We run our own fleet of driverless carriers in the warehouses, with our own mechanics, and every hour one stands still comes out of our budget. I want a flat-topped indoor mobile robot that carries 600 kg at 2 m/s and runs 8.3 hours loaded on one charge: a shift plus handover. It should top itself up unattended. One person must be able to change the battery on the spot within 5 minutes. The main electronics must be within reach while a top module is still bolted on.

It carries 1,200 x 800 mm pallets that stand wholly on the deck. People load them badly, so the load's centre can be 300 mm off the middle lengthwise and 500 mm above the deck. Our existing top modules must fit: four M12 bolts on 956 x 716 mm and four 10 mm locating pins on 956 x 648 mm. The aisle gates are 1,000 mm wide. Keep it under 1,500 mm long, 360 mm high and 280 kg, because the mezzanine limits us. There are 3% ramps and 25 mm gaps at the lift doors. Fully loaded on the level, it has to stop within 3 m from full speed. It must pass ISO 3691-4 for driverless trucks, and IP52, since we have dust and the odd drip.

Plan on 500 a year, at a direct cost below 14,000 euros each. Between our own plant and the usual suppliers you can have castings, forgings, machining, gear cutting, mouldings in plastic and rubber, thermoforming, extrusions, sheet work, welding, heat treatment, coating and board assembly.

**Design reasoning**

**What the load and the floor ask**

I take 240 kg for the robot, so 840 kg moves.

- Ramp: 840 x 9.81 x 0.03 = 247 N.
- Stop: 1 m/s² takes 2 m from 2 m/s and leaves 1 m for detection and reaction. It needs 840 N.
- Energy: I estimate 195 W on average; 195 x 8.3 = 1,620 Wh.

**Keeping the driven wheels pressed down**

1. *Two driven wheels amidships, four casters, two rocking arms.* The robot turns on the spot. Each arm joins a drive wheel to its front caster and rocks on a pin, so the drive wheels' load grows with the payload: about 780 N empty and 2,060 N full. At a friction of 0.7 the full load grips to 1,440 N. Sprung wheels would need 1,080 / 0.7 = 1,540 N all the time to use the drives' peak pull. That is two thirds of the empty robot's weight.

2. *The pins lie 330 mm ahead of the axle.* The chassis, about 190 kg, tips over these pins. Standing, the load's centre may lie 330 + 190 x 352 / 600 = 441 mm ahead. A stop at 1 m/s² costs 0.72 m x 1 / 9.81 = 73 mm, which leaves about 365. Pins midway between caster and drive wheel would leave about 285, short of the 300 asked. The price is that the drive wheels carry only a quarter of the weight.

3. *100 mm twin-wheel casters.* To leave a 25 mm gap, the front pair under a centred load (3.3 kN) needs 3,300 x 0.258 = 850 N. With 75 mm wheels it would be 1,170 N, more than the drives pull. At the tipping limit a front caster carries two thirds of a pin's 3.9 kN, or 2.6 kN. A rear one, braked in reverse with the load 300 mm behind, carries (5.3 + 0.7) / 2 = 3.0 kN, against a rating of 350 kg, or 3.4 kN.

**Drive, wheel by wheel**

4. *400 W motors with 15:1 gearboxes on 200 mm wheels.* 1.27 N m x 15 x 0.95 gives 18 N m rated and 54 at peak: 360 N and 1,080 N for the pair. The stop takes 42 N m a wheel before rolling resistance helps, and the ramp 12. The gearbox is rated 60 N m, and 90 for emergency stops. The spring brake holds 3.2 x 15 = 48 N m.

5. *The motors lie along the robot.* The motor is 186 mm long, and only 126 mm lie between gearbox and centre line. In line with the axle, the motors would widen the robot from 910 to 1,030 mm, too wide for the gates.

6. *The axle has its own taper roller bearings.* The gearbox only rides on it, held by four rubber mounts. If a caster hangs over a hole, the wheel may take a pin's whole load, say 4 kN. At the outer bearing's middle that is 4,000 x 42.5 = 170 N m, or 64 MPa in a 30 mm shaft of 42CrMo4. Tripled for the notch at the bearing, that is 192, against about 500 in rotating bending. The pin is 25 mm, case-hardened, and runs in bronze bushes.

**Battery and electronics under a deck that stays loaded**

7. *A flat 48 V, 45 Ah pack lies across the robot above the motors.* It holds 46.8 x 45 = 2,106 Wh, and still 1,685 once it has faded to 80%; a pack of 1,640 Wh would then be 308 short of the shift's 1,620. It is 75 mm high and starts at 167; on edge, at 200 mm, it would reach 367 and break the height limit. It slides out to the left and weighs 13.5 kg. Its 117 cells of 5 Ah, 21 mm thick and 70 mm long, weigh 8.2 kg; in three layers of 20 rows, two end to end, they take about 450 x 150 x 68 mm and leave 90 mm of the case's length for the protection board. One lever lowers the plug and the tongues that lock the pack. Two copper pads under the front take 35 A from a dock, so a full charge takes about 80 minutes plus the taper at its end.

8. *The computer, safety controller and power board ride in a front drawer with 400 mm of travel.* A nose ahead of the deck would be as easy to reach, but the 411 mm tray would make the robot about 1,760 mm long. The motor board sits behind the rear hatch.

**Frame, deck and skin for 500 a year**

9. *6 mm S235 plates, tabbed together and welded.* The weakest section is beside the axle, where the openings leave a strip 64 mm deep in each inner wall and 56 mm deep in each outer wall, besides a thin one along the outer walls' top. With 600 kg in the middle the moment is 3,740 N x 0.33 m = 1,234 N m, or about 90 MPa if the four deep strips carry it alone, against a yield of 235. Jolts, notches at the openings' corners and fatigue have to be worked out before release.

10. *A 10 mm deck in 6061 aluminium.* In steel it would add 52 kg and bring the robot to 292 kg. A 6 mm steel deck would meet the mass, but leave 0.5 mm under the sunk M8 heads. Nine rubber pads lie under the pallet's three runners.

11. *Covers of bent 2 mm aluminium.* Mouldings would need large tools, and the upper corners alone come in three kinds. Spread over 500 robots a year that works against the cost aim. Laser and press brake need no tool for each shape.

12. *Two 270 degree scanners at opposite corners* look out through a 40 mm slot that runs all round. Together they see every side; one at the front would leave reversing blind.

**Cables and dust**

The corners' cables run in the 72 mm channels between inner and outer walls; those between front and rear run along the middle, under the deck. Three corrugated conduits follow the drawer in a rolling loop and are gripped at both ends. The top plate is closed over the drawer's bay and the rear compartment. Their openings have gaskets, and cables enter through membranes of their own; the front light strip's lead passes a plain hole, which lies behind the glued strip.

**Making**

- Frame and arms: laser-cut and welded. Pin holes are reamed, and bearing seats bored, in line after welding.
- Pins, axles, housings, wheel carriers: turned; pins and bearing seats ground.
- Wheels: sand-cast iron hubs without cores, rubber treads moulded on.
- Trays, brackets, covers: laser-cut and bent, with one inside radius for each thickness; the covers' round corners are rolled.
- Deck: laser-cut, with its rebates and blind threads routed; the holes for the modules' pins are reamed after coating. Pads and gaskets: die-cut.
- Rim and light diffusers: extruded where straight. Only the rim corners, camera recess and signal lenses are injection-moulded, with draft.
- Bought: motors, gearboxes, casters, bearings, slides, battery, scanners, control gear.

**Assembly**

1. Tab the frame together upside down on its top plate; weld, ream, coat.
2. Lift in the finished arms, pin them, add rear casters and wheels.
3. Fit the battery cradle, rear electronics, scanners and slides.
4. Push on the corner covers, then the drawer.
5. Lay the harness, close the belly, screw down the deck.
6. Fit battery and hatches.

**Service**

A side hatch comes off with two quarter-turn latches. Behind it, a wheel is held by four M12 screws, and an arm's pin by a keeper with two M6 screws.

**Check against the brief**

- 600 kg: to be tested; axles and casters hold by calculation, the frame's weakest section so far only at rest.
- 2 m/s: met at 48 V, at 191 rpm, where the motors' 3,000 / 15 give 200; to be tested on a nearly empty battery.
- 8.3 h: 2,106 / 195 = 10.8 h when new, and 1,685 / 195 = 8.6 h when the pack has faded to 80%; to be tested.
- Unattended charging: provided for; to be tested with the dock.
- Battery change in 5 minutes: to be tested.
- Electronics with a module on: met, by drawer and rear hatch.
- Pallet on deck: met; between its corners, where it is narrowest, the deck is still 1,252 x 812 mm.
- Module bolts and pins: positions and threads met, M12 on 956 x 716 mm and pins on 956 x 648. The coat would leave 10 mm holes narrower than the pins, so they are reamed to 10.2 mm afterwards; the fit of the modules' pins in them is to be tested.
- Load 300 mm off: met ahead in a controlled stop, with about 365; the brakes' 1.4 m/s² leave about 330, which counts only once the chassis is weighed and the brakes' torque measured. Met behind, where such a stop shifts the 300 to about 400 and the rear casters stand at least 495 mm from the middle.
- Gates: met, 910 mm over the rim, of 1,000.
- Length, height, mass: met, 1,350 mm of 1,500, 322 mm of 360, 240 kg of 280.
- 3% ramp: missed downhill, where the safety controller can't yet tell that it must hold the speed to 1 m/s. Uphill to be tested; rated torque is enough if rolling resistance stays below 113 N, 1.4% of the weight.
- 25 mm gaps: missed from standstill with the load 300 mm off the middle. Leaving a gap then needs up to about 1,370 N, in reverse with the load at the rear. That is more than the drives' 1,080, so the robot must cross it rolling, which is to be tested. With a centred load the 850 N leave 230 for rolling resistance; also to be tested. Larger casters have no room to swivel, so the computer, which has no such rule yet, must start across only when the floor beyond is free, and at 0.3 m/s or more: the 840 kg then carry 38 J, and lifting the rear's 5.3 kN by the 1.6 mm that a caster sinks takes 8.5 J. If the robot is stopped in the gap all the same, its load must come off first. Whether you can work with that is still to be asked; if not, it needs stronger drives and more weight on their wheels.
- Stop within 3 m: 2 m plus reaction; to be tested.
- ISO 3691-4: missed until the speed limit on ramps works, then to be tested.
- IP52: to be tested.
- 14,000 euros: not costed; quotes and work times for 500 a year have to be added up before release. Bent covers, extruded rims and catalogue drives serve it.

Weak spots: a full stop down the ramp needs up to 54 N m a wheel, all the drives have, so speed must be cut there. The safety controller must hold it to 1 m/s, from which 0.5 m/s² and 33 N m a wheel stop it in 1 m. If power fails, brakes and motor damping together put 59 N m on a gearbox rated 60. With a usual shock factor of 1.5 that makes 89 N m, so the gearbox is ordered for emergency stops of 90, a limit that lies above the rated torque. One N m to spare on an assumed factor shows nothing: the real peak has to be measured, and above 90 the brake must be weaker or the gearbox larger. The arms have no springs, so the robot isn't for raised sills.

**Next**

How the safety controller recognises a ramp has to be worked out. The model below has nothing for it yet, and release waits for it.

design.py (build123d, millimetres) builds the pieces and their assembly, and ends with product, the parts list, where each made piece names the folder of its shop programs. Its other words: bodies: what moves as one, the first standing still; joins: how the copies of a body hold; joints: a tree, each at 0 in the pose drawn; stops: copies that meet at the end of a range; loops: pins that close a linkage; couples: gears, screws, belts and cables; rolls: how it runs on the floor; cables: drawn only; order: each copy with the way it comes from, and how far; show: about six seconds of the product at work; along: threaded on before the wire is fixed; carries: the load of its use; yearly: how many are made in a year; spec: the ratings, loads, sizes and flows of such a product; drives: what moves each axis; tools: tool points with their payload; unit: two parts of one bought reducer or screw. Part 1 of 5:

FILE: design.py
"""Flat-deck autonomous mobile robot for 600 kg: differential drive on two bogies, four twin casters.

The front is -x and the robot's left is -y. Covers are drawn at the rear right corner and turned or mirrored from there.
"""

import math

from build123d import *


# Stock
PLATE, HEAVY, GRIP_T, STRAP, SHEET = 6, 12, 4, 3, 2  # frame plate, caster plates, handles, brackets, covers; bends have one thickness as inside radius
CLEAR = {2.5: 2.9, 3: 3.4, 3.5: 3.9, 4: 4.5, 5: 5.5, 6: 6.6, 8: 9, 10: 11, 12: 13.5}  # clearance holes, ISO 273
CLINCH_HOLE, STANDOFF_HOLE = {4: 5.4, 5: 6.4}, 4.2
WELD_NUT_HOLE, WELD_NUT_HEIGHT = {8: 10.5, 10: 12.5, 12: 14.8}, {8: 6.5, 10: 8, 12: 10}  # DIN 929
BOARD, LEAD_IN = 1.6, 1
TAB, SMALL_TAB, TAB_HEIGHT, TAB_PLAY = 40, 16, PLATE - 1, 0.2  # the frame's plates are tabbed into each other before welding

# Deck
DECK_X, DECK_Y, DECK_Z, DECK_T = 652, 432, 320, 10
SETBACK = 26  # sides and ends lie this far behind the corners
CORNER = (586, 366)  # centre of every corner radius
SIDE_STEP, END_STEP = -15, 405  # x - y in the planes of the 45 degree steps
PAD, PAD_T = (135, 90, 10), 2
PADS = [(0, 0), (0, 350), (0, -350), (530, 0), (-530, 0), *[(x, y) for x in (555, -555) for y in (350, -350)]]
DECK_SCREWS = [(160, 0), (-160, 0), *[(x, y) for x in (478, -478) for y in (185, -185)]]
DECK_SINK, DECK_SEAL = (18, 5.5), (8.7, 14, 1)  # a bonded seal lies under each head
DECK_DOWELS, DECK_DOWEL, DECK_DOWEL_HOLE = [(-478, 0), (478, 0)], (8, 12), 7.97  # pressed into the frame
DOWEL_SEAT = (8.1, 11, 7)  # in the deck's underside: width, length of the rear one, depth
MODULE_THREADS = [(x, y) for x in (478, -478) for y in (358, -358)]  # for a top module's M12 bolts, which go into weld nuts in the frame
MODULE_DOWELS = [(x, y) for x in (478, -478) for y in (324, -324)]
MODULE_DOWEL_HOLE = 10.2  # for a top module's 10 mm pins; reamed after coating
BLIND_THREAD, BLIND_PILOT = 7.1, 8.2  # M4 holes in the deck's underside
WELL_Y, WELL_COVER, WELL_MOUTH, WELL_PITCH = 180, (180, 140, 6), (146, 120, 10), (160, 122)
WELL_REBATE, WELL_COVER_SINK = 3, 6.8
WELL_GASKET, WELL_GAP, WELL_SPACER = 1.5, 1, 6  # spacer rings leave the foam squeezed by a third
WELL_WIDTH, WELL_FLOOR, WELL_FRONT, WELL_BACK, WELL_FLANGE = 136, 256, -96, 80, 22
WELL_SOCKET_X = -70
WELL_SOCKETS = {-1: [(136, 22), (174, 22), (208, 16)], 1: [(136, 22), (174, 16), (208, 16)]}  # y and thread
WELL_SCREWS = [(x, WELL_Y + y) for x in (-109, 93) for y in (-55, 55)]

# Rim
RIM_W, RIM_LOW, RIM_TOP, RIM_R, RIM_WALL = 23, 289, 319, 13, 3
RIM_FLANGE, RIM_SCREW_INSET, RIM_DRAFT = 20, 12, 1  # under the deck
SIDE_RIM_SCREWS, END_RIM_SCREWS = (-330, -110, 110, 330), (-160, 0, 160)
CORNER_RIM_SCREWS = [(450, DECK_Y - RIM_SCREW_INSET), (560, DECK_Y - RIM_SCREW_INSET), (DECK_X - RIM_SCREW_INSET, 340), (DECK_X - RIM_SCREW_INSET, 272)]

# Covers
COVER_X, COVER_Y, HATCH_X, HATCH_Y, WAIST_X, WAIST_Y = 648, 428, 623, 403, 584, 364
SKIRT_Z, LEDGE_Z, BAND_Z, COVER_TOP = 48, 180, 220, 288
SEAM_X, SEAM_Y, SEAM_GAP = 389, 218, 2
WAIST_STOP = 75  # the slot's back wall ends this far from the corner's centre
HATCH_HEM = 15
LID_SLIT, LID_SLITS = 1.2, [(418, 495, 400, 440), (509, 660, 319, 440), (620, 660, 248, 302)]
SKIRT_SCREW_Z, BAND_SCREW_Z, SIDE_FLANGE_Y, END_FLANGE_X = (100, 155), (238, 274), 382, 603
LENS, LENS_R, LENS_Z, SIDE_LENS_X, END_LENS_Y = (30, 60), 5, 254, 513, 274
LENS_EAR, LENS_BOSS, LENS_DEPTH, SIGNAL_BOARD = 48, 19.5, 10, (46, 44, 2)
STOP_WINDOW, STOP_WINDOW_R, STOP_X, STOP_Z, STOP_DEPTH = (42, 52), 8, 445, 258, 10
PANEL_WINDOW_Z, PANEL_U, PANEL_HALF, PANEL_FOOT = (229, 282), 15, 50, [(-3, -20), (-3, 20)]
PANEL_SWITCHES = [(-30, 243), (0, 243), (30, 243), (15, 269)]
ANTENNA_Z = 275
LATCH_Z, SIDE_LATCH_X, FRONT_LATCH_Y, REAR_LATCH_Y = 200, 352, 168, 188
CAM_DEPTH, CAM_REACH, CAM_SQUARE, KEEPER_START = 12, 24, 6, 14  # quarter-turn latches, from the hatch's face and from their axis
CAM_HALF, CAM_T, CAM_RAMP = 7, 4, (10, 2)  # the ramp draws the hatch in by 2 as the cam turns
PANEL_NUT = (22, 28, 5)  # thread, outside, height
LATCH_GRIP, REAR_KEEPER_T = 3, 2.5  # from a push latch's nut to its barbs, which need room to spring in behind the coated keeper
REAR_HATCH_HOLE, REAR_HATCH_HOLE_Z = 10, 274
BAND_LENGTH = {"side": 670, "front": 304, "rear": 340}
STRIP_Z, STRIP_HOLE = 192, 6
HATCH_STUDS = (-135, -50, 50, 135)
HINGE_X, HINGE_Z, HOOK_Y = 606, 70, 207
STAY_WALL, STAY_HOOK = (588, 150), (614, 163)
PROXIMITY_X, PROXIMITY_Y, PROXIMITY_BOARD, PROXIMITY_PITCH, PROXIMITY_SENSOR = 440, 263, (36, 14, 2), 29, (7.4, 0.6)
PROXIMITY_LENS, PROXIMITY_TILT, PROXIMITY_STANDOFF = (13, 53), 55, 6  # each looks out under the skirt, at the floor from 30 to 120 outside it

# Camera recess
INSERT_HALF, INSERT_LOW, INSERT_BACK, INSERT_WALL = 104, 63, 589.5, 2.5
CAMERA_AT, CAMERA_YAW, CAMERA_TILT = (607, 72, 126), 48, 8
CAMERA_TURN = 21  # behind its slot each camera is turned ahead, to 27 degrees of yaw: the two fields of 58 overlap
RIDGE_DEPTH, RIDGE_SLOPE, RECESS_LOW = 4, 20, 77
CAMERA, CAMERA_SLOT, CAMERA_PITCH = (25, 90, 25), (18, 80), 45
INSERT_BOSSES = [(y, z) for z in (92, 164) for y in (-41, 41)]
CAMERA_BRACKET_X, CAMERA_BRACKET_SCREWS = 566, [(y, z) for y in (-30, 30) for z in (104, 146)]
CAMERA_COVER, CAMERA_COVER_Z, CAMERA_COVER_SCREWS = (246, 109, 22), 126.5, [(0, 82), (0, 171)]  # inside sizes
CAMERA_PORT, CAMERA_PORTS, COVER_GASKET = 16, [(-100, 163), (100, 163)], (258, 121, 4)
COVER_GASKET_WINDOW = (241, 104, 5)

# Scanners, along the corner's diagonal
SCANNER_U, SCANNER_HALF, SCANNER_Z = 3, 55, (168, 226, 301)
POST_U, POST_HALF, POST_LOW = -61, 54, 176
SCANNER_BRACKET_Z, SCANNER_SCREW_U, SCANNER_PLUG_Z = 250, -32, 284
POST_SCREW_V, POST_EAR = 74, 84  # the levelling screws stand beside the scanner, where a key reaches them

# Frame
FRAME_TOP = DECK_Z - DECK_T
WALL_TOP, BELLY_Z = FRAME_TOP - PLATE, 33
INNER_Y, OUTER_Y, WEB_X = SEAM_Y - PLATE, 290, SEAM_X - PLATE  # inboard faces
FRONT_BULKHEAD_X, REAR_FRAME_X = -136, 548
INNER_TABS, OUTER_TABS, BULKHEAD_TABS, WEB_TAB, CASTER_TABS = (-550, -270, 270, 550), (-300, 0, 300), (-80, 80), 330, (430, 510)
MAIN_FUSE, MAIN_FUSE_AT, MAIN_FUSE_PITCH = (26, 80, 22), (353, 96), 70
HARNESS_HOLE, BATTERY_HOLE, POST_HOLE, MEMBRANE, HARNESS_Z, CHANNEL_Y = 44, 36, 24, 0.6, 270, 254
INNER_WALL_PORTS = [(-330, HARNESS_Z), (425, HARNESS_Z), (296, 92)]
FRONT_PORTS, REAR_PORTS = [(y, HARNESS_Z + 3) for y in (-60, 0, 60)], [(95, HARNESS_Z + 3), (120, 75)]
CELL, CELL_RING, CELL_PLATE = 8.5, 14, 4  # the ports of the two sealed bays have a cell for each cable, eight round a ninth
ENCODER_HOLE, ENCODER_PORT_Z = 22, 280
JUNCTION, JUNCTION_AT, JUNCTION_PITCH = (90, 30, 36), (495, 265), 102
BELLY_FRONT, BELLY_FLANGES, BELLY_LUG = -578, [(-535, -320), (-280, -142), (90, 270), (400, 505)], 24
BELLY_PLAY, BELLY_LEAN = 1.5, 5  # the pan clears each wall, and its flanges lean in by so many degrees to find their way
BELLY_NOTCH = (120, 10)  # room for the gearbox's lower screws as the bogie drops
BELLY_SCREWS = [(x, side * (INNER_Y - BELLY_LUG / 2 - 2)) for side in (-1, 1) for x in (-555, -300, -90, 290, 525)]
CHARGE_X, CHARGE_PAD, CHARGE_Y, INSULATOR, BRUSH_X = -470, (100, 50, 8), 50, (150, 200, 8), -558
BRUSH_SCREWS, PAD_SLEEVE = [(BRUSH_X, -90), (BRUSH_X, 90)], (9, 14, 1.6)  # sleeve: outside, flange, flange thickness
INSULATOR_SCREWS = [(CHARGE_X + x, y) for x in (-64, 64) for y in (-88, 88)]
CHARGE_SCREWS = [(CHARGE_X + x, y) for y in (-CHARGE_Y, CHARGE_Y) for x in (-30, 30)]
SPEAKER_AT, SPEAKER_PITCH = (-270, 230), 60

# Running gear
WHEEL_D, WHEEL_W, WHEEL_Y, HUB_D = 200, 50, 330, 156
AXLE_Z = WHEEL_D / 2
HUB_RECESS, HUB_WEB, WHEEL_PILOT, WHEEL_CIRCLE = 142, 14, 60, 100
CASTER_X, CASTER_Y, CASTER_D, CASTER_TRAIL, CASTER_TYRE, CASTER_GAP = 535, 318, 100, 40, 30, 14
CASTER_TOP, CASTER_PLATE, CASTER_PITCH = 130, (110, 135, 6), (80, 105)
# The pivot lies well ahead, so that the chassis stands level with 300 kg on its front pads alone, or 600 kg up to 300 ahead of the middle in the hardest stop.
# The drive wheels keep a quarter of the weight, and rise and fall by 11.5
PIVOT_X, PIN_D, BUSH_D, TUBE_D, ROCK = -330, 25, 32, 45, 2
ARM_Y, ARM_T, ARM_LOW, ARM_TOP, ARM_X = (224, 284), 10, 44, 164, (-545, 60)
TUBE_Y, KEEPER_T, KEEPER_DROP, KEEPER_PITCH = (222, 286), 4, 22, 36
HOUSING_STOP_Z = 169.5  # once the rear buffer is squeezed, the bearing housing meets the outer wall here
BUFFER, BRIDGES = (30, 20), [(PIVOT_X - 165, 196.3), (PIVOT_X + 360, 203)]  # x and underside
BOGIE_STOP_X, BOGIE_STOP_Z = -528, (150, 218)  # once the front buffer is squeezed, the caster plate meets this plate, at 2.35 degrees
WEB_FOOT_Z = 177.5  # the arm passes under the front web
BEARING, BEARING_Y = (30, 55, 17, 13), (236, 296)  # 32006: bore, outside, width, cup width; back faces of the cones
CONE_PRESS, CUP_PRESS = 0.02, 0.03  # ground seats: n5 on the axle, P6 in the housing
BUSH_PRESS, SEAL_PRESS = 0.06, 0.2  # both are sold oversize, for an H7 bore
BUSH_BORE = 25.05  # E7 as sold; it closes to 25.01 when pressed in
HOUSING_D, HOUSING_FLANGE, HOUSING_CIRCLE, HOUSING_END = 72, (112, 10), 92, 304
AXLE_Y, COLLAR_D, DRIVE_D, NUT_D = (130, 383), 38, 25, 20
KEY, KEY_Y, KEYSEAT, KEYWAY = (8, 7, 36), (176, 329), 4, 3.3  # DIN 6885 A 8 x 7 x 36
GEARBOX_PITCH, MOTOR_Y, MOTOR_X, MOTOR_CIRCLE, RATIO = 84, 168, 70, 90, 15
GEARBOX_GAP, GEARBOX_FLANGE, MOUNT = 2, 10, (10, 15, 18)  # the gearbox rides on the axle; rubber mounts (bore, waist, collars) take its torque
MOTOR_KEY, MOTOR_KEY_Z, MOTOR_KEYSEAT, MOTOR_KEYWAY = (5, 5, 20), -18, 3, 2.3  # DIN 6885 A 5 x 5 x 20

# Battery and its lever
BATTERY, BATTERY_X, BATTERY_Z = (200, 545, 75), 226, 167
WALL_FACE = -OUTER_Y - PLATE
BATTERY_BEVEL, BATTERY_LEAD_IN, BATTERY_PLAY = 10, 4, 1  # its bevelled top edges let the pack in one way up only
BATTERY_FRONT, BATTERY_SCREWS = (216, 78), [(BATTERY_X + x, z) for x in (-86, 86) for z in (184, 228)]
BATTERY_FRONT_T = 2.5  # thinner than the cradle, so that the locking tongues rise clear of it
HANDLE, HANDLE_Z = (114, 51, 19), 208
CRADLE_SCREWS = [(BATTERY_X + x, z) for x in (-86, 86) for z in (60, 146)]
LEVER_AT, LEVER_CRANK, LEVER_LENGTH, LEVER_SWING, LEVER_HALF = (-309, 140), 22, 50, 54, 56
DOWEL, DOWEL_TIGHT, DOWEL_FREE = 6, 5.97, 6.4  # the lever's pins, and their pressed and running holes
PLUG, PLUG_Z, PLUG_LIFT = (46, 18, 58), 124, 20
PLUG_GUIDES, PLUG_SCREWS = [(BATTERY_X - 31, 98), (BATTERY_X + 31, 122)], [(BATTERY_X - 9, 146), (BATTERY_X + 9, 146)]
GUIDE_D, GUIDE_PLAY = 8, 0.5
TONGUE, TONGUE_TOP = 16, BATTERY_Z + 9  # two tongues of the plug carrier rise in front of the pack and lock it in
LOCK_AT, LOCK_STROKE, LOCK_CATCH = (154, 106), 5, 4
CORE, LEAD_Z, CLIP_SCREW = 7, (72, 80), CRADLE_SCREWS[2]  # the plug's two leads of 10 mm2 run along the wall, through a clip

# Drawer
DRAWER_TRAVEL, DRAWER_FRONT = 400, -WAIST_X + SHEET
SLIDE_X, SLIDE_Z, SLIDE_H, SLIDE_T = (-570, -170), 92, 45, 13
SLIDE_SCREWS, TRAY_SCREWS = (-530, -370, -215), (-420, -190)
SLIDE_Y = INNER_Y - PLATE  # the slides stand on spacers, inside the drawer's gasket
TRAY_HALF, TRAY_Z, TRAY_TOP, TRAY_END = SLIDE_Y - SLIDE_T, 56, 120, -165
FRONT_FRAME_X, DRAWER_HALF = DRAWER_FRONT + 2 * SHEET, INNER_Y - 5  # the drawer's front passes between the heads of the cover screws
FRONT_GASKET_WIDTH = 6  # of soft sponge, 35 kPa at a third: the two cams draw it in with 250 N, at 1.3 N m each
TRAY_FLANGE, FRONT_STUDS = 26, [(y, z) for y in (-175, 175) for z in (74, 108)]  # four nuts free the front, which lays the rail's gear open
DRAWER_OPENING = [(203, 50, 4), (203, 122, 8), (182, 140, 8), (182, 236, 8), (146, 272, 8)]  # one half
CONDUIT, CONDUIT_Y, CONDUIT_EDGE = 28.5, (-82, -42, -2), 20  # corrugated conduit NW 23
GLAND, GLAND_BORE, GLAND_BODY, GLAND_NOSE = 25, 21, 35, 16
HANGER_X, HANGER_Z, HANGER_LEG, CONDUIT_POST_X, CONDUIT_POST_Z, LOOP_X = -466, 250, -93, -335, 78, -156
RACK_X, RACK_Y, RACK_TOP, RAIL_Z, DRAWER_RAIL = -445, (-62, 160), 178, 122, (49, 214)
RACK_SCREWS = [(RACK_X + 15, y) for y in (-40, 140)]
PRECHARGE, PRECHARGE_AT = (54, 16, 16), (RACK_X + 16, 92)
CONTACTOR, SAFETY_CONTROLLER = (80, 45, 85), (105, 90, 96)
COMPUTER, COMPUTER_AT, SWITCH, SWITCH_AT = (170, 52, 145), (-300, 86), (110, 28, 130), (-330, 132)
BOARD_PLATE_Y, POWER_BOARD, POWER_BOARD_AT = -146, (220, 130, 2), (-435, 182)
POWER_BOARD_HOLES = [(x, y) for x in (-104, 0, 104) for y in (-59, 59)]
IO_MODULE, IO_AT = (70, 42, 110), (-262, 185)
TERMINALS, DRAWER_TERMINALS_AT = (40, 200, 36), (-378, -42)
FRAME_TERMINALS, FRAME_TERMINALS_AT, TRUNK_ROW = (40, 228, 36), (-520, 0), (104, 30)  # a second row of modules faces the conduits
POWER_PLUGS = {"battery": (-80, -40), "charge": (-88, -10), "contactors": (-10, -47), "top module": (18, -54.85), "motor board": (45.5, -53.5),
               "computer": (-3, 46.4), "safety": (-6, 22.4), "network": (60, 50), "panel": (90, -42), "pack": (68, -38)}

# Rear compartment
REAR_OPENING, REAR_PANEL = (356, 204, 10), (400, 240, 6)
REAR_Z, REAR_GASKET, REAR_GAP = 168, 3, 2  # shoulder screws leave the foam squeezed by a third
REAR_PANEL_X = REAR_FRAME_X + PLATE + REAR_GAP
REAR_SCREWS = [(y, REAR_Z + 110) for y in (-140, 0, 140)] + [(y, REAR_Z - 110) for y in (-140, 0, 140)] + [(y, z) for y in (-189, 189) for z in (110, 240)]
REAR_SWITCHES = [(-100, 120, 22), (-50, 120, 16), (100, 120, 16)]  # brake release, joystick, light band
MOTOR_BOARD, MOTOR_BOARD_AT, SPREADER = (230, 156, 2), (-54, 168), (230, 190, 4)
MOTOR_BOARD_HOLES = [(x, y) for x in (-109, 0, 109) for y in (-72, 72)]
MOTOR_PLUGS = {"bus": (2.6, 29), "supply": (-96.5, 69.5), "bands": (42, -68.5), "left motor": (-69.6, -44.85), "right motor": (54.4, -44.85), "left brake": (-38, -45.5), "right brake": (86, -45.5),
               "release": (-34, -68.5), "brake loop": (-13, -68), "chopper": (104, 46), "left encoder": (56, 68), "right encoder": (84, 68), **{f"corner {k}": (x, -68.5) for k, x in ((2, -90), (3, -60), (4, 68), (1, 91))}}
SPREADER_SCREWS = [(MOTOR_BOARD_AT[0] + y, MOTOR_BOARD_AT[1] + z) for y in (-80, 80) for z in (-87, 87)]
REAR_RAIL, REAR_RAIL_Z = (121, 110), 160
BRAKE_RESISTOR, BRAKE_RESISTOR_AT = (90, 48, 26), (272, 172)  # on the right rear web, with steel walls between it and the battery
DAMPER, DAMPERS_AT = (56, 30, 20), [(REAR_RAIL[0] + way * 29, 226) for way in (-1, 1)]  # a resistor over each brake contactor

X, Y, Z = Vector(1, 0, 0), Vector(0, 1, 0), Vector(0, 0, 1)
CUT = Mode.SUBTRACT


# ---------------------------------------------------------------- sketch planes and features


def level(z):
    """Plane for plans (x, y); its normal points up."""
    return Plane.XY.offset(z)


def along(y):
    """Plane for side views (x, z); its normal points to -y."""
    return Plane.XZ.offset(-y)


def across(x):
    """Plane for end views (y, z); its normal points to +x."""
    return Plane.YZ.offset(x)


def facing(point, way):
    """Upright plane through a point, with its normal along a level way and its y up."""
    return Plane(point, x_dir=Z.cross(Vector(way)), z_dir=way)


def polar(radius, degrees):
    return radius * math.cos(math.radians(degrees)), radius * math.sin(math.radians(degrees))


def grid(pitch_x, pitch_y, centre=(0, 0)):
    return [(centre[0] + i * pitch_x / 2, centre[1] + j * pitch_y / 2) for i in (-1, 1) for j in (-1, 1)]


def circle_of_four(diameter):
    return [polar(diameter / 2, 45 + 90 * k) for k in range(4)]


def outline(*points):
    """Face inside a closed line of points; a third number rounds that corner."""
    corners = []
    for k, point in enumerate(points):
        here = Vector(*point[:2])
        if len(point) < 3:
            corners.append([here])
            continue
        back, on = ((Vector(*points[j % len(points)][:2]) - here).normalized() for j in (k - 1, k + 1))
        half = math.acos(back.dot(on)) / 2
        leg, crown = point[2] / math.tan(half), point[2] / math.sin(half) - point[2]
        corners.append([here + back * leg, here + (back + on).normalized() * crown, here + on * leg])
    edges = []
    for corner, following in zip(corners, corners[1:] + corners[:1]):
        if len(corner) == 3:
            edges.append(Edge.make_three_point_arc(*corner))
        if (following[0] - corner[-1]).length > 1e-6:
            edges.append(Edge.make_line(corner[-1], following[0]))
    face = Face(Wire(edges))
    return face if face.normal_at().Z > 0 else -face


def span(u0, u1, v0, v1, radius=0):
    """Rectangle between two limits each way."""
    return outline(*[(u, v, radius) if radius else (u, v) for u, v in ((u0, v0), (u1, v0), (u1, v1), (u0, v1))])


def beside(points, gap, thickness=SHEET):
    """The line that lies a gap to the left of a bent sheet's face, with the radius of each bend."""
    line = []
    for k, point in enumerate(points):
        here = Vector(*point[:2])
        come = (here - Vector(*points[k - 1][:2])).normalized() if k else None
        go = (Vector(*points[k + 1][:2]) - here).normalized() if k + 1 < len(points) else None
        if come is None or go is None:
            line.append(tuple(here + Z.cross(go if come is None else come) * gap)[:2])
            continue
        left = come.cross(go).Z > 0
        radius = point[2] if len(point) > 2 else 2 * thickness if left else thickness
        moved = here + Z.cross(come + go) * (gap / (1 + come.dot(go)))
        line.append((moved.X, moved.Y, radius - gap if left else radius + gap))
    return line


def folded(points, thickness=SHEET):
    """Section of a bent sheet: the points run along one face, and the metal lies to their left."""
    return outline(*beside(points, 0, thickness), *beside(points, thickness, thickness)[::-1])


def flange(start, end, out, up, leg, thickness=SHEET, angle=90):
    """Bends a flange toward "up" from an edge of the face that lies inside the bend; leg is its flat length, or its outline."""
    start, edge = Vector(start), Vector(end) - Vector(start)
    hinge = Axis(start + up * thickness, out.cross(up))
    rim = Face(Wire.make_polygon([start, start + edge, start + edge - up * thickness, start - up * thickness]))
    revolve(rim, hinge, angle)
    shape = leg if isinstance(leg, list) else [(0, 0), (edge.length, 0), (edge.length, leg), (0, leg)]
    unbent = Face(Wire.make_polygon([start + edge.normalized() * s + out * t for s, t in shape]))
    add(Solid.extrude(unbent, -up * thickness).rotate(hinge, angle))


def punch(points, diameter):
    """Round holes in the open sketch."""
    with Locations(*points):
        Circle(diameter / 2, mode=CUT)


def tabs(places, edge, width=TAB, way=1):
    """Tabs on an edge of the open sketch."""
    for place in places:
        add(span(place - width / 2, place + width / 2, *sorted((edge, edge + way * TAB_HEIGHT))))


def slots(points, width, height, rotation=0):
    """Slots for tabs of this section, in the open sketch."""
    with Locations(*points):
        Rectangle(width + TAB_PLAY, height + TAB_PLAY, rotation, mode=CUT)


def both_halves(half):
    """A closed line from its points on the positive side."""
    return [*half, *[(-u, *rest) for u, *rest in half[::-1]]]


def drill(plane, points, diameter, depth, mode=CUT):
    """Round holes from a plane, against its normal."""
    add([Solid.make_cylinder(diameter / 2, depth, Plane(plane.from_local_coords(p), z_dir=-plane.z_dir)) for p in points], mode=mode)


def boss(plane, points, diameter, height):
    """Round bosses on a plane, along its normal."""
    drill(plane.offset(height), points, diameter, height, Mode.ADD)


def prism(plane, shape, height, mode=Mode.ADD, taper=0):
    """Extrudes a shape from a plane, along its normal (or against it, if the height is negative)."""
    extrude(plane * shape, abs(height), dir=plane.z_dir * math.copysign(1, height), mode=mode, taper=taper)


def block(x0, x1, y0, y1, z0, z1, radius=0, mode=Mode.ADD):
    prism(level(z0), span(x0, x1, y0, y1, radius), z1 - z0, mode)


def turn(*points, mode=Mode.ADD):
    """Revolves a half section (radius, z) about z."""
    revolve(Plane.XZ * outline(*points), Axis.Z, mode=mode)


def mirrored(part):
    with BuildPart() as other_hand:
        add(part)
        mirror(about=Plane.XZ, mode=Mode.REPLACE)
    return other_hand.part


# ---------------------------------------------------------------- deck and rim

WELL_COVER_SCREWS = [p for side in (-1, 1) for p in grid(*WELL_PITCH, (0, side * WELL_Y))]
SIDE_RIM_HOLES = [(x, DECK_Y - SETBACK - RIM_SCREW_INSET) for x in SIDE_RIM_SCREWS]
END_RIM_HOLES = [(DECK_X - SETBACK - RIM_SCREW_INSET, y) for y in END_RIM_SCREWS]
QUADRANTS = [(1, 1), (-1, -1), (1, -1), (-1, 1)]  # rear right and front left carry the scanners; then rear left, front right
RIM_SCREWS = [(s * x, s * y) for x, y in SIDE_RIM_HOLES + END_RIM_HOLES for s in (1, -1)] + [(i * x, j * y) for i, j in QUADRANTS for x, y in CORNER_RIM_SCREWS]
WELL_BOX_SCREWS = [(x, side * y) for side in (-1, 1) for x, y in WELL_SCREWS]


def all_round(quarter):
    """A closed line from its points in the first quadrant."""
    return [(i * p[0], j * p[1], *p[2:]) for i, j in ((1, 1), (-1, 1), (-1, -1), (1, -1)) for p in quarter[:: i * j]]


def deck_outline():
    end, side = DECK_X - SETBACK, DECK_Y - SETBACK
    return outline(*all_round([(end, end - END_STEP), (DECK_X, DECK_X - END_STEP), (DECK_X, DECK_Y, DECK_X - CORNER[0]), (DECK_Y + SIDE_STEP, DECK_Y), (side + SIDE_STEP, side)]))


def well_rebate():
    x, y = WELL_COVER[0] / 2 + 0.5, WELL_COVER[1] / 2 + 0.5
    return span(-x, x, -y, y, WELL_COVER[2] + 0.5)


def dowel_seats():
    """A round seat at the front and a long one at the rear."""
    width, length, _ = DOWEL_SEAT
    with BuildSketch() as seats:
        with Locations(DECK_DOWELS[0]):
            Circle(width / 2)
        with Locations(DECK_DOWELS[1]):
            SlotOverall(length, width)
    return seats.sketch


def make_deck():
    with BuildPart() as deck:
        with BuildSketch(level(FRAME_TOP)):
            add(deck_outline())
            with Locations((0, WELL_Y), (0, -WELL_Y)):
                RectangleRounded(*WELL_MOUTH, mode=CUT)
            punch(DECK_SCREWS, CLEAR[8])
            punch(MODULE_THREADS, CLEAR[12])
            punch(MODULE_DOWELS, MODULE_DOWEL_HOLE)
            punch(WELL_COVER_SCREWS, 3)
        extrude(amount=DECK_T)
        with BuildSketch(level(DECK_Z)):
            with Locations((0, WELL_Y), (0, -WELL_Y)):
                add(well_rebate())
        extrude(amount=-WELL_REBATE, mode=CUT)
        drill(level(DECK_Z), DECK_SCREWS, *DECK_SINK)
        prism(level(FRAME_TOP), dowel_seats(), DOWEL_SEAT[2], CUT)
        drill(level(FRAME_TOP + BLIND_THREAD), RIM_SCREWS + WELL_BOX_SCREWS, 4, BLIND_THREAD)
        drill(level(FRAME_TOP + BLIND_PILOT), RIM_SCREWS + WELL_BOX_SCREWS, 3.3, BLIND_PILOT)
    return deck.part


def make_deck_pad():
    with BuildPart() as pad:
        with BuildSketch():
            RectangleRounded(*PAD)
        extrude(amount=PAD_T)
    return pad.part


def make_well_cover():
    with BuildPart() as cover:
        with BuildSketch():
            RectangleRounded(*WELL_COVER)
        extrude(amount=STRAP)
        with Locations(level(STRAP)), Locations(*grid(*WELL_PITCH)):
            CounterSinkHole(CLEAR[3] / 2, WELL_COVER_SINK / 2, counter_sink_angle=90)
    return cover.part


def make_well_gasket():
    with BuildPart() as gasket:
        with BuildSketch():
            RectangleRounded(*WELL_COVER)
            RectangleRounded(*WELL_MOUTH, mode=CUT)
            punch(grid(*WELL_PITCH), WELL_SPACER)
        extrude(amount=WELL_GASKET)
    return gasket.part


def well_slope(side):
    """The inner face of a well's sloping connector wall; its x runs outboard."""
    foot = Vector(WELL_SOCKET_X, 0, FRAME_TOP - SHEET + WELL_FRONT - WELL_SOCKET_X)
    return Plane(foot, x_dir=Y * side, z_dir=X + Z).offset(SHEET)


def well_box(side):
    under, half, depth = FRAME_TOP - SHEET, WELL_WIDTH / 2, FRAME_TOP - SHEET - WELL_FLOOR
    toe, heel = WELL_FRONT + depth + 4, WELL_BACK - 6
    with BuildPart() as box:
        with BuildSketch(along(side * WELL_Y)):
            add(folded([(WELL_FRONT - WELL_FLANGE, under), (WELL_FRONT, under), (WELL_FRONT + depth, WELL_FLOOR), (WELL_BACK, WELL_FLOOR), (WELL_BACK, under), (WELL_BACK + WELL_FLANGE, under)]))
        extrude(amount=half, both=True)
        for way in (-1, 1):
            y, rise = side * WELL_Y + way * half, depth - 3
            flange((toe, y, WELL_FLOOR + SHEET), (heel, y, WELL_FLOOR + SHEET), Y * way, Z, [(0, 0), (heel - toe, 0), (heel - toe, rise), (-rise + 6, rise), (0, 6)])
        drill(level(FRAME_TOP), [(x, side * y) for x, y in WELL_SCREWS], CLEAR[4], SHEET)
        for y, thread in WELL_SOCKETS[side]:
            drill(well_slope(side), [(y, 0)], thread + 0.3, SHEET)
    return box.part


def make_left_well_box():
    return well_box(-1)


def make_right_well_box():
    return well_box(1)


def rim_section(inset=0):
    """Outside of the rim, from the deck's edge outward; the outer wall leans by one degree."""
    lean = (RIM_TOP - RIM_LOW) * math.tan(math.radians(1))
    return [(RIM_W - inset, RIM_LOW), (RIM_W - inset - lean, RIM_TOP - inset, RIM_R - inset)]


def rim_profile():
    """Section of the extruded rim, and its hollow."""
    under = FRAME_TOP - RIM_WALL
    outside = [*rim_section(), (0, RIM_TOP), (0, FRAME_TOP), (-RIM_FLANGE, FRAME_TOP), (-RIM_FLANGE, under), (0, under), (0, RIM_LOW)]
    foot, shoulder = rim_section(RIM_WALL)
    return outside, [(foot[0], RIM_LOW + RIM_WALL, 1.5), shoulder, (RIM_WALL, RIM_TOP - RIM_WALL, 1.5), (RIM_WALL, RIM_LOW + RIM_WALL, 1.5)]


RIM_JOINT = RIM_WALL * math.sqrt(2) + 0.5  # the corners' end walls run on along the deck's steps, and the straight rims butt against them
SIDE_RIM_HALF, END_RIM_HALF = DECK_Y - SETBACK + SIDE_STEP - RIM_JOINT, DECK_X - SETBACK - END_STEP - RIM_JOINT  # at the deck's edge
RIM_STEPS = [(Vector(DECK_Y + SIDE_STEP, DECK_Y), (X - Y).normalized()), (Vector(DECK_X, DECK_X - END_STEP), (Y - X).normalized())]  # outer end, and the way into the corner


def straight_rim(half, screws):
    """Lies along x, with y outward from the deck's edge; both ends are mitred."""
    outside, hollow = rim_profile()
    with BuildPart() as rim:
        with BuildSketch(Plane.YZ):
            add(outline(*outside))
            add(outline(*hollow), mode=CUT)
        extrude(amount=half + RIM_W, both=True)
        for way in (-1, 1):
            split(bisect_by=Plane((way * half, 0, 0), z_dir=(-way, 1, 0)))
        drill(level(FRAME_TOP), [(x, -RIM_SCREW_INSET) for x in screws], 5, RIM_WALL)
    return rim.part


def make_side_rim():
    return straight_rim(SIDE_RIM_HALF, SIDE_RIM_SCREWS)


def make_end_rim():
    return straight_rim(END_RIM_HALF, END_RIM_SCREWS)


def step_planes(inset, lean=RIM_DRAFT):
    return [Plane(point + Z * RIM_LOW, z_dir=way - Z * math.tan(math.radians(lean))).offset(inset) for point, way in RIM_STEPS]


def round_the_corner(section, inset):
    """A section swept round the deck's corner, and mitred an inset short of the two steps."""
    radius, reach = DECK_X - CORNER[0], 260
    with BuildPart() as sweep_round:
        end = Plane((CORNER[0] + radius, CORNER[1], 0), x_dir=X, z_dir=-Y)
        side = Plane((CORNER[0], CORNER[1] + radius, 0), x_dir=Y, z_dir=X)
        prism(end, section, reach)
        revolve(end * section, Axis((*CORNER, 0), Z), 90)
        prism(side, section, -reach)
        for plane in step_planes(inset):
            split(bisect_by=plane)
    return sweep_round.part


def solid_rim_corner():
    under, inboard = FRAME_TOP - RIM_WALL, -(X + Y).normalized()
    section = outline(*rim_section(), (0.2, RIM_TOP), (0, FRAME_TOP), (-RIM_FLANGE + 0.1, FRAME_TOP), (-RIM_FLANGE, under), (0, under), (RIM_DRAFT, RIM_LOW))
    end_wall = outline((0, RIM_LOW), (2 * RIM_WALL, RIM_LOW), (2 * RIM_WALL, RIM_TOP), (0.2, RIM_TOP), (0, FRAME_TOP))
    with BuildPart() as rim:
        add(round_the_corner(section, -2 * RIM_WALL))
        for point, way in RIM_STEPS:
            extrude(Plane(point - inboard * RIM_WALL, x_dir=-way, z_dir=Z.cross(way)) * end_wall, SETBACK * math.sqrt(2) + RIM_WALL, dir=inboard)
        for plane in step_planes(-RIM_WALL):
            split(bisect_by=plane)
    return rim.part


def make_rim_corner():
    """A moulding that is open underneath, with a screw flange under the deck."""
    under, foot, shoulder = FRAME_TOP - RIM_WALL, *rim_section(RIM_WALL)
    hollow = outline((foot[0], RIM_LOW - 1), shoulder, (RIM_WALL + 0.2, RIM_TOP - RIM_WALL, 1.5), (RIM_WALL - 0.3, RIM_LOW - 1))
    open_side = span(-SETBACK - 2, RIM_WALL + 2, RIM_LOW - 1, under)
    with BuildPart() as rim:
        add(solid_rim_corner())
        add(round_the_corner(hollow, -0.5), mode=CUT)
        add(round_the_corner(open_side, -0.5), mode=CUT)
        drill(level(FRAME_TOP), CORNER_RIM_SCREWS, 5, RIM_WALL)
    return rim.part


def make_mirrored_rim_corner():
    return mirrored(make_rim_corner())


# ---------------------------------------------------------------- corner covers

CORNER_R = COVER_X - CORNER[0]
PROXIMITY_POSTS = [(way * PROXIMITY_PITCH / 2, 0) for way in (-1, 1)]
CORNER_LINE = [(CORNER[0], SEAM_Y), (SEAM_Y + END_STEP, SEAM_Y), (COVER_X, COVER_X - END_STEP), (COVER_X, COVER_Y, CORNER_R), (COVER_Y + SIDE_STEP, COVER_Y), (SEAM_X, SEAM_X - SIDE_STEP), (SEAM_X, CORNER[1])]


def diagonal(i=1, j=1):
    """Plan of a corner: origin at the centre of its radius, x outward along the diagonal."""
    return Plane((i * CORNER[0], j * CORNER[1], 0), x_dir=(i, j, 0), z_dir=Z)


def corner_wall(low, high, screw_heights):
    """The rolled wall of a corner, with its two steps and screw flanges."""
    prism(level(low), folded(CORNER_LINE), high - low)
    drill(across(SEAM_X + SHEET), [(SIDE_FLANGE_Y, z) for z in screw_heights], CLINCH_HOLE[5], SHEET)
    drill(along(SEAM_Y), [(END_FLANGE_X, z) for z in screw_heights], CLINCH_HOLE[5], SHEET)


def scanner_notch():
    half = WAIST_STOP / math.sqrt(2)
    return diagonal() * outline((-80, -half), (SCANNER_U + half, -half, half), (SCANNER_U + half, half, half), (-80, half))


def make_scanner_skirt():
    top = LEDGE_Z - SHEET
    with BuildPart() as skirt:
        corner_wall(SKIRT_Z, top, SKIRT_SCREW_Z)
        for slit in LID_SLITS:  # the lid is welded to the tabs between them
            block(*slit, top - LID_SLIT, top, mode=CUT)
    return skirt.part


def make_plain_skirt():
    return mirrored(make_scanner_skirt())


def skirt_lid(notched):
    side_end, end_end = (CORNER[0] - WAIST_STOP, CORNER[1]), (CORNER[0], CORNER[1] - WAIST_STOP)
    leg = BAND_Z - LEDGE_Z - SHEET - 0.5
    with BuildPart() as lid:
        with BuildSketch(level(LEDGE_Z - SHEET)):
            add(outline(*beside(CORNER_LINE, 0), side_end, end_end))
            if notched:
                add(scanner_notch(), mode=CUT)
        extrude(amount=SHEET)
        flange((SEAM_X, CORNER[1], LEDGE_Z), (*side_end, LEDGE_Z), -Y, Z, leg)
        flange((CORNER[0], SEAM_Y, LEDGE_Z), (*end_end, LEDGE_Z), -X, Z, leg)
    return lid.part


def make_scanner_lid():
    return skirt_lid(True)


def make_plain_lid():
    return mirrored(skirt_lid(False))


def lens_planes(i=1, j=1):
    return [facing((i * SIDE_LENS_X, j * COVER_Y, LENS_Z), Y * j), facing((i * COVER_X, j * END_LENS_Y, LENS_Z), X * i)]


def stop_plane(i=1, j=1):
    return facing((i * STOP_X, j * COVER_Y, STOP_Z), Y * j)


def window(plane, width, height, radius):
    prism(plane, span(-width / 2, width / 2, -height / 2, height / 2, radius), -SHEET, CUT)


def make_scanner_band():
    with BuildPart() as band:
        corner_wall(BAND_Z, COVER_TOP, BAND_SCREW_Z)
        for plane in lens_planes():
            window(plane, *LENS, LENS_R)
        window(stop_plane(), *STOP_WINDOW, STOP_WINDOW_R)
    return band.part


def make_panel_band():
    low, high = PANEL_WINDOW_Z
    with BuildPart() as band:
        add(make_scanner_band())
        block(CORNER[0], COVER_X, CORNER[1], COVER_Y, low, high, mode=CUT)
        window(facing((CORNER[0], COVER_Y, (low + high) / 2), Y), 8, high - low, 3)
        window(facing((COVER_X, CORNER[1], (low + high) / 2), X), 8, high - low, 3)
    return mirrored(band.part)


def make_antenna_band():
    with BuildPart() as band:
        add(make_scanner_band())
        drill(facing((*CORNER, ANTENNA_Z), X + Y).offset(CORNER_R), [(0, 0)], 16.3, 5)
    return mirrored(band.part)


def band_floor(notched):
    inside, edge_x, edge_y = beside(CORNER_LINE, SHEET + 0.2), WAIST_X - SHEET, WAIST_Y - SHEET
    with BuildPart() as floor:
        with BuildSketch(level(BAND_Z)):
            add(outline((edge_x, inside[0][1]), *inside[1:-1], (inside[-1][0], edge_y), (edge_x - WAIST_STOP, edge_y), (edge_x, edge_y - WAIST_STOP)))
            if notched:
                add(scanner_notch(), mode=CUT)
            else:
                punch([diagonal().from_local_coords(p) for p in PANEL_FOOT], CLEAR[4])
        extrude(amount=SHEET)
    return floor.part


def make_scanner_band_floor():
    return band_floor(True)


def make_plain_band_floor():
    return mirrored(band_floor(False))


def make_stop_bracket():
    """Carries a stop button behind its window; z is outward from the cover's face."""
    half = STOP_WINDOW[0] / 2 + SHEET
    with BuildPart() as bracket:
        with BuildSketch(Plane.XZ):
            add(folded([(-half, -SHEET), (-half, -STOP_DEPTH - SHEET), (half, -STOP_DEPTH - SHEET), (half, -SHEET)]))
        extrude(amount=STOP_WINDOW[1] / 2 + 3, both=True)
        drill(level(-STOP_DEPTH), [(0, 0)], 22.3, SHEET)
    return bracket.part


def make_control_panel():
    """Stands across a corner's diagonal, which is its x."""
    back, floor, half = PANEL_U - SHEET, BAND_Z + SHEET, PANEL_HALF + SHEET
    with BuildPart() as panel:
        with BuildSketch(level(floor + 2 * SHEET)):
            add(folded([(32, half), (back, half), (back, -half), (32, -half)]))
        extrude(amount=COVER_TOP - floor - 2 * SHEET)
        flange((back, -44, floor + 2 * SHEET), (back, 44, floor + 2 * SHEET), -Z, -X, 23)
        drill(across(PANEL_U), PANEL_SWITCHES, 22.3, SHEET)
        drill(level(floor + SHEET), PANEL_FOOT, CLINCH_HOLE[4], SHEET)
    return panel.part


def proximity_face():
    """The outer face of a sensor's bracket; y points away from the skirt's inner face, and the lens stands one board's thickness proud of its board."""
    down, out = polar(1, PROXIMITY_TILT)
    sight = Vector(0, -out, -down)
    return Plane(Vector(0, *PROXIMITY_LENS) + sight * (PROXIMITY_STANDOFF - BOARD), x_dir=-X, z_dir=sight)


def make_proximity_bracket():
    """Shields its board from the floor's dirt; the sensor looks through a hole."""
    face = proximity_face()
    knee, toe = face.origin - face.y_dir * (face.origin.Y / face.y_dir.Y), face.origin + face.y_dir * PROXIMITY_BOARD[1] / 2
    with BuildPart() as bracket:
        with BuildSketch(Plane.YZ):
            add(folded([(0, knee.Z + 20), (0, knee.Z), (toe.Y, toe.Z)]))
        extrude(amount=PROXIMITY_BOARD[0] / 2 + 1, both=True)
        drill(face, PROXIMITY_POSTS, STANDOFF_HOLE, SHEET)
        drill(face, [PROXIMITY_SENSOR], 6, SHEET)
    return bracket.part


def make_signal_lens():
    """An opal cap, flush in its window, with a glue flange and two bosses for its board."""
    width, height, bosses = LENS[0] - 0.6, LENS[1] - 0.6, [(-LENS_BOSS, 0), (LENS_BOSS, 0)]
    with BuildPart() as lens:
        with BuildSketch(level(-2 * SHEET)):
            RectangleRounded(LENS_EAR, height + 0.4, 3)
        extrude(amount=SHEET, taper=1)
        with BuildSketch(level(-SHEET)):
            RectangleRounded(width, height, LENS_R - 0.3)
        extrude(amount=SHEET, taper=1)
        with BuildSketch(level(-2 * SHEET)):
            RectangleRounded(width - 2 * SHEET, height - 2 * SHEET, LENS_R - SHEET)
        extrude(amount=SHEET, taper=1, mode=CUT)
        with BuildSketch(level(-2 * SHEET)), Locations(*bosses):
            Circle(2.6)
        extrude(amount=2 * SHEET - LENS_DEPTH, taper=1)
        drill(level(-SHEET - 1.6), bosses, 1.75, LENS_DEPTH)
    return lens.part


def make_scanner_bracket():
    """One on each side of a scanner; x is the corner's diagonal. The upright slot sets height and roll, the level ones pitch."""
    with BuildPart() as bracket:
        with BuildSketch():
            add(folded([(POST_U, POST_EAR), (POST_U, SCANNER_HALF), (SCANNER_SCREW_U + 12, SCANNER_HALF)], STRAP))
        extrude(amount=20, both=True)
        with BuildSketch(across(POST_U)), Locations((POST_SCREW_V, 0)):
            SlotCenterToCenter(4, CLEAR[5], rotation=90)
        extrude(amount=STRAP, mode=CUT)
        with BuildSketch(along(SCANNER_HALF + STRAP)), Locations((SCANNER_SCREW_U, -10), (SCANNER_SCREW_U, 10)):
            SlotCenterToCenter(2, CLEAR[5])
        extrude(amount=STRAP, mode=CUT)
    return bracket.part


# ---------------------------------------------------------------- hatches


def hatch(face, waist, half):
    """A hatch on the +y side, with the scanner slot folded into it."""
    line = [(face - HATCH_HEM, SKIRT_Z), (face, SKIRT_Z), (face, LEDGE_Z), (waist, LEDGE_Z), (waist, BAND_Z), (face, BAND_Z), (face, COVER_TOP)]
    prism(across(-half), folded(line), 2 * half)


def strip_port(kind):
    return ((BAND_LENGTH[kind] / 2 - 16) * (-1 if kind == "rear" else 1), STRIP_Z)


def make_side_hatch():
    with BuildPart() as cover:
        hatch(HATCH_Y, WAIST_Y, SEAM_X - SEAM_GAP)
        drill(along(WAIST_Y - SHEET), [(-SIDE_LATCH_X, LATCH_Z), (SIDE_LATCH_X, LATCH_Z)], 16.3, SHEET)
        drill(along(WAIST_Y - SHEET), [strip_port("side")], STRIP_HOLE, SHEET)
    return cover.part


def make_rear_hatch():
    with BuildPart() as cover:
        hatch(HATCH_X, WAIST_X, SEAM_Y - SEAM_GAP)
        drill(along(WAIST_X - SHEET), [(-REAR_LATCH_Y, LATCH_Z), (REAR_LATCH_Y, LATCH_Z)], PANEL_NUT[0] + 0.3, SHEET)
        drill(along(HATCH_X - SHEET), [(0, REAR_HATCH_HOLE_Z)], REAR_HATCH_HOLE, SHEET)
        drill(along(WAIST_X - SHEET), [strip_port("rear")], STRIP_HOLE, SHEET)
        for way in (-1, 1):  # the hem passes between the frame's walls
            block(way * (INNER_Y - 1), way * SEAM_Y, HATCH_X - HATCH_HEM, HATCH_X - 2 * SHEET, SKIRT_Z, SKIRT_Z + SHEET, mode=CUT)
    return cover.part


def make_front_hatch():
    half = INSERT_HALF + 0.5
    with BuildPart() as cover:
        hatch(HATCH_X, WAIST_X, SEAM_Y - SEAM_GAP)
        block(-half, half, INSERT_BACK - 0.5, HATCH_X, INSERT_LOW - 0.5, LEDGE_Z, mode=CUT)
        drill(along(WAIST_X - SHEET), [(-FRONT_LATCH_Y, LATCH_Z), (FRONT_LATCH_Y, LATCH_Z)], 16.3, SHEET)
        drill(along(WAIST_X - SHEET), [(x, LATCH_Z + 6) for x in HATCH_STUDS], 4, SHEET)
        drill(along(WAIST_X - SHEET), [strip_port("front")], STRIP_HOLE, SHEET)
    return cover.part


def make_hatch_hook():
    """Half of a separable hinge: it drops over a pin in the frame. A stay clips into its rib, and holds the open hatch at 40 degrees."""
    back, slot = HATCH_X - SHEET, 3.2
    with BuildPart() as hook:
        with BuildSketch(along(0)):
            rib, top = 2 * STAY_HOOK[0] - back, STAY_HOOK[1] + 9
            add(outline((back, HINGE_Z - 8), (back, top), (rib, top, 5), (rib, HINGE_Z + 22, 5), (HINGE_X - 11, HINGE_Z + 10, 5), (HINGE_X - 11, HINGE_Z - 8, 2)))
            punch([STAY_HOOK], 6)
            with Locations((HINGE_X, HINGE_Z - 5)):
                SlotCenterToCenter(10, 2 * slot, rotation=90, mode=CUT)
        extrude(amount=SHEET / 2, both=True)
    return hook.part


def diffuser_profile():
    """Section of a status band, outward from the slot's back wall; the LED strip lies in its hollow."""
    low = LEDGE_Z + 2.5
    return [(0, low), (12, low, 2), (12, low + 8, 3), (2, low + 21, 3), (2, BAND_Z - 3), (0, BAND_Z - 3), (0, low + 20.5), (10, low + 7.3, 1), (10, low + 2, 0.5), (0, low + 2)]


def diffuser(kind):
    with BuildPart() as band:
        with BuildSketch(Plane.YZ):
            add(outline(*diffuser_profile()))
        extrude(amount=BAND_LENGTH[kind] / 2, both=True)
    return band.part


def make_side_diffuser():
    return diffuser("side")


def make_front_diffuser():
    return diffuser("front")


def make_rear_diffuser():
    return diffuser("rear")

def camera_plane(side=1):
    """The recess wall that a camera looks through, as if at the rear; the cameras look across each other and a little up."""
    level_part, rise = polar(1, CAMERA_TILT)
    out, inward = polar(level_part, CAMERA_YAW)
    normal = Vector(out, -side * inward, rise)
    return Plane((CAMERA_AT[0], side * CAMERA_AT[1], CAMERA_AT[2]), x_dir=Z.cross(normal), z_dir=normal)


def camera_pocket(grow):
    """The whole recess, grown by a wall."""
    walls = [camera_plane(), Plane((HATCH_X - RIDGE_DEPTH, 0, 0), z_dir=(*polar(1, RIDGE_SLOPE), 0)), Plane((HATCH_X, 60, RECESS_LOW), z_dir=(0.15, 0.15, 1))]
    with BuildPart() as pocket:
        block(WAIST_X - 20, HATCH_X + 30, -30, 160, INSERT_LOW - 20, LEDGE_Z + 20)
        for wall in walls:
            split(bisect_by=wall.offset(-grow))
        fillet([e for e in pocket.edges() if sum(abs(w.offset(-grow).to_local_coords(e.center()).Z) < 1e-4 for w in walls) == 2], 4 + grow)
        split(bisect_by=Plane.XZ, keep=Keep.BOTTOM)
        mirror(about=Plane.XZ)
    return pocket.part


INSERT_UNDERSIDE = [(HATCH_X - INSERT_WALL, LEDGE_Z - INSERT_WALL - 0.7), (INSERT_BACK, LEDGE_Z - INSERT_WALL + 0.5)]


def make_camera_insert():
    """Moulded along x; the top flange continues the hatch's ledge."""
    back = HATCH_X - INSERT_WALL
    with BuildPart() as insert:
        add(camera_pocket(INSERT_WALL))
        prism(along(INSERT_HALF), outline((INSERT_BACK, INSERT_LOW), (HATCH_X, INSERT_LOW), (HATCH_X, LEDGE_Z - 0.4), (INSERT_BACK, LEDGE_Z)), 2 * INSERT_HALF, Mode.INTERSECT)
        with BuildSketch(along(0)):
            add(outline((back, INSERT_LOW), (HATCH_X, INSERT_LOW), (HATCH_X, LEDGE_Z - 0.4), (INSERT_BACK, LEDGE_Z), *INSERT_UNDERSIDE[::-1]))
        extrude(amount=INSERT_HALF, both=True)
        for way in (-1, 1):
            split(bisect_by=Plane((WAIST_X, way * INSERT_HALF, 0), z_dir=(-0.01, -way, 0)))
        with BuildSketch(across(WAIST_X - SHEET)), Locations(*INSERT_BOSSES):
            Circle(2.8)
        extrude(amount=22, taper=-0.6)
        add(camera_pocket(0), mode=CUT)
        with BuildSketch(across(WAIST_X - SHEET)), Locations(*INSERT_BOSSES):
            Circle(1.25)
        extrude(amount=19, taper=0.55, mode=CUT)
        for side in (-1, 1):
            slot = camera_plane(side).offset(-INSERT_WALL / 2) * span(-CAMERA_SLOT[0] / 2, CAMERA_SLOT[0] / 2, -CAMERA_SLOT[1] / 2, CAMERA_SLOT[1] / 2, 8)
            add(Solid.extrude(slot.translate(X * -3), X * 6), mode=CUT)
    return insert.part


def camera_back(side):
    """The camera's axis passes through the middle of its slot, and its nearer edge stays half a millimetre off the wall."""
    cosine, sine = polar(1, CAMERA_TURN)
    slot = camera_plane(side).offset(-INSERT_WALL / 2).location * Rot(0, side * CAMERA_TURN, 0)
    return Plane(slot).offset(-(INSERT_WALL / 2 + 0.5 + CAMERA[0] / 2 * sine) / cosine - CAMERA[2])


def make_camera_bracket():
    """One wing behind each camera."""
    roots = {}
    for side in (-1, 1):
        wing = camera_back(side)
        angle, run = wing.z_dir.get_angle(X), X.cross(wing.z_dir).normalized() * -side
        out = run.cross(X) * side
        fold = wing.origin - out * ((CAMERA_BRACKET_X - wing.origin.X) * wing.z_dir.X / wing.z_dir.dot(out)) + X * (CAMERA_BRACKET_X - wing.origin.X)
        root = fold - out * (SHEET * math.tan(math.radians(angle / 2)))
        roots[side] = (root - run * 34, root + run * 34, out, angle)
    with BuildPart() as bracket:
        prism(across(CAMERA_BRACKET_X), outline(*[(p.Y, p.Z) for p in (roots[-1][0], roots[1][0], roots[1][1], roots[-1][1])]), -SHEET)
        for side, (low, high, out, angle) in roots.items():
            flange(low, high, out, X, 40, angle=angle)
            drill(camera_back(side), [(0, -CAMERA_PITCH / 2), (0, CAMERA_PITCH / 2)], CLEAR[3], SHEET)
        drill(across(CAMERA_BRACKET_X), CAMERA_BRACKET_SCREWS, CLEAR[3], SHEET)
    return bracket.part


# ---------------------------------------------------------------- welded frame

BATTERY_WINDOW = (BATTERY_X - 105, BATTERY_X + 105, BATTERY_Z - STRAP, BATTERY_Z + BATTERY[2] + BATTERY_PLAY)
BRIDGE_SLOTS = [(x, z + HEAVY / 2) for x, z in BRIDGES]
MAIN_FUSE_SCREWS = [(MAIN_FUSE_AT[0], MAIN_FUSE_AT[1] + way * MAIN_FUSE_PITCH / 2) for way in (-1, 1)]
BRAKE_RESISTOR_SCREWS = [(BRAKE_RESISTOR_AT[0] + way * (BRAKE_RESISTOR[0] / 2 - 5), BRAKE_RESISTOR_AT[1]) for way in (-1, 1)]
DAMPER_SCREWS = [(y + way * (DAMPER[0] / 2 - 5), z) for y, z in DAMPERS_AT for way in (-1, 1)]
ENCODER_PORTS = [(MOTOR_BOARD_AT[0] + MOTOR_PLUGS[f"{hand} encoder"][0], ENCODER_PORT_Z) for hand in ("left", "right")]
KEEPER_SCREWS = [(PIVOT_X + way * KEEPER_PITCH / 2, AXLE_Z - KEEPER_DROP) for way in (-1, 1)]
CASTER_BOLTS = grid(*CASTER_PITCH, (CASTER_X, CASTER_Y))
JUNCTION_SCREWS = [(i * JUNCTION_AT[0] + way * JUNCTION_PITCH / 2, j * JUNCTION_AT[1]) for i, j in QUADRANTS for way in (-1, 1)]
POST_SCREWS = [(way * POST_SCREW_V, SCANNER_BRACKET_Z) for way in (-1, 1)]
POST_PORT_Z = (LATCH_Z, SCANNER_PLUG_Z)
REAR_NUT_X = WAIST_X - SHEET - PANEL_NUT[2]
REAR_KEEPER_X = REAR_NUT_X - LATCH_GRIP + REAR_KEEPER_T  # the shut hatch hangs on the latch's barbs; pushed in, it stops on the nut
LOCK_HOLES = [LOCK_AT, (LOCK_AT[0], LOCK_AT[1] - PLUG_LIFT)]  # plugged in, and free


def rail_screws(rail, z):
    return [(rail[0] + way * (rail[1] / 2 - 8), z) for way in (-1, 1)]


def terminal_screws(size, at=(0, 0)):
    return [(at[0], at[1] + way * (size[1] / 2 - 7)) for way in (-1, 1)]


def make_top_plate():
    """It is the closed roof of the drawer's bay and of the rear compartment; its windows lie over the open bays."""
    with BuildPart() as plate:
        with BuildSketch(level(WALL_TOP)):
            add(outline(*all_round([(604, 384, 30), (WEB_X - 10, 384, 10), (WEB_X - 10, OUTER_Y + 16, 20)])))
            add(span(184, 368, -190, 190, 15), mode=CUT)
            for side in (-1, 1):
                add(span(-123, 107, side * WELL_Y - 77, side * WELL_Y + 77, 8), mode=CUT)
                for x in (-255, 255):
                    add(span(x - 105, x + 105, side * CHANNEL_Y - 22, side * CHANNEL_Y + 22, 15), mode=CUT)
            add(span(-110, 120, -70, 70, 15), mode=CUT)
            punch(DECK_SCREWS, WELD_NUT_HOLE[8])
            punch(MODULE_THREADS, WELD_NUT_HOLE[12])
            punch(terminal_screws(FRAME_TERMINALS, FRAME_TERMINALS_AT) + JUNCTION_SCREWS, 4)
            punch(DECK_DOWELS, DECK_DOWEL_HOLE)
            slots([(x, side * (y + PLATE / 2)) for y, places in ((INNER_Y, INNER_TABS), (OUTER_Y, OUTER_TABS)) for x in places for side in (-1, 1)], TAB, PLATE)
            slots([(x + PLATE / 2, y) for x in (FRONT_FRAME_X, FRONT_BULKHEAD_X, WEB_X, REAR_FRAME_X) for y in BULKHEAD_TABS], PLATE, TAB)
            slots([(i * (WEB_X + PLATE / 2), j * WEB_TAB) for i, j in QUADRANTS], PLATE, TAB)
            slots([(HANGER_X + PLATE / 2, HANGER_LEG)], PLATE, SMALL_TAB)
            for i, j in QUADRANTS:
                slots([diagonal(i, j).from_local_coords((POST_U - PLATE / 2, 0))], PLATE, TAB, 45 * i * j)
        extrude(amount=PLATE)
    return plate.part
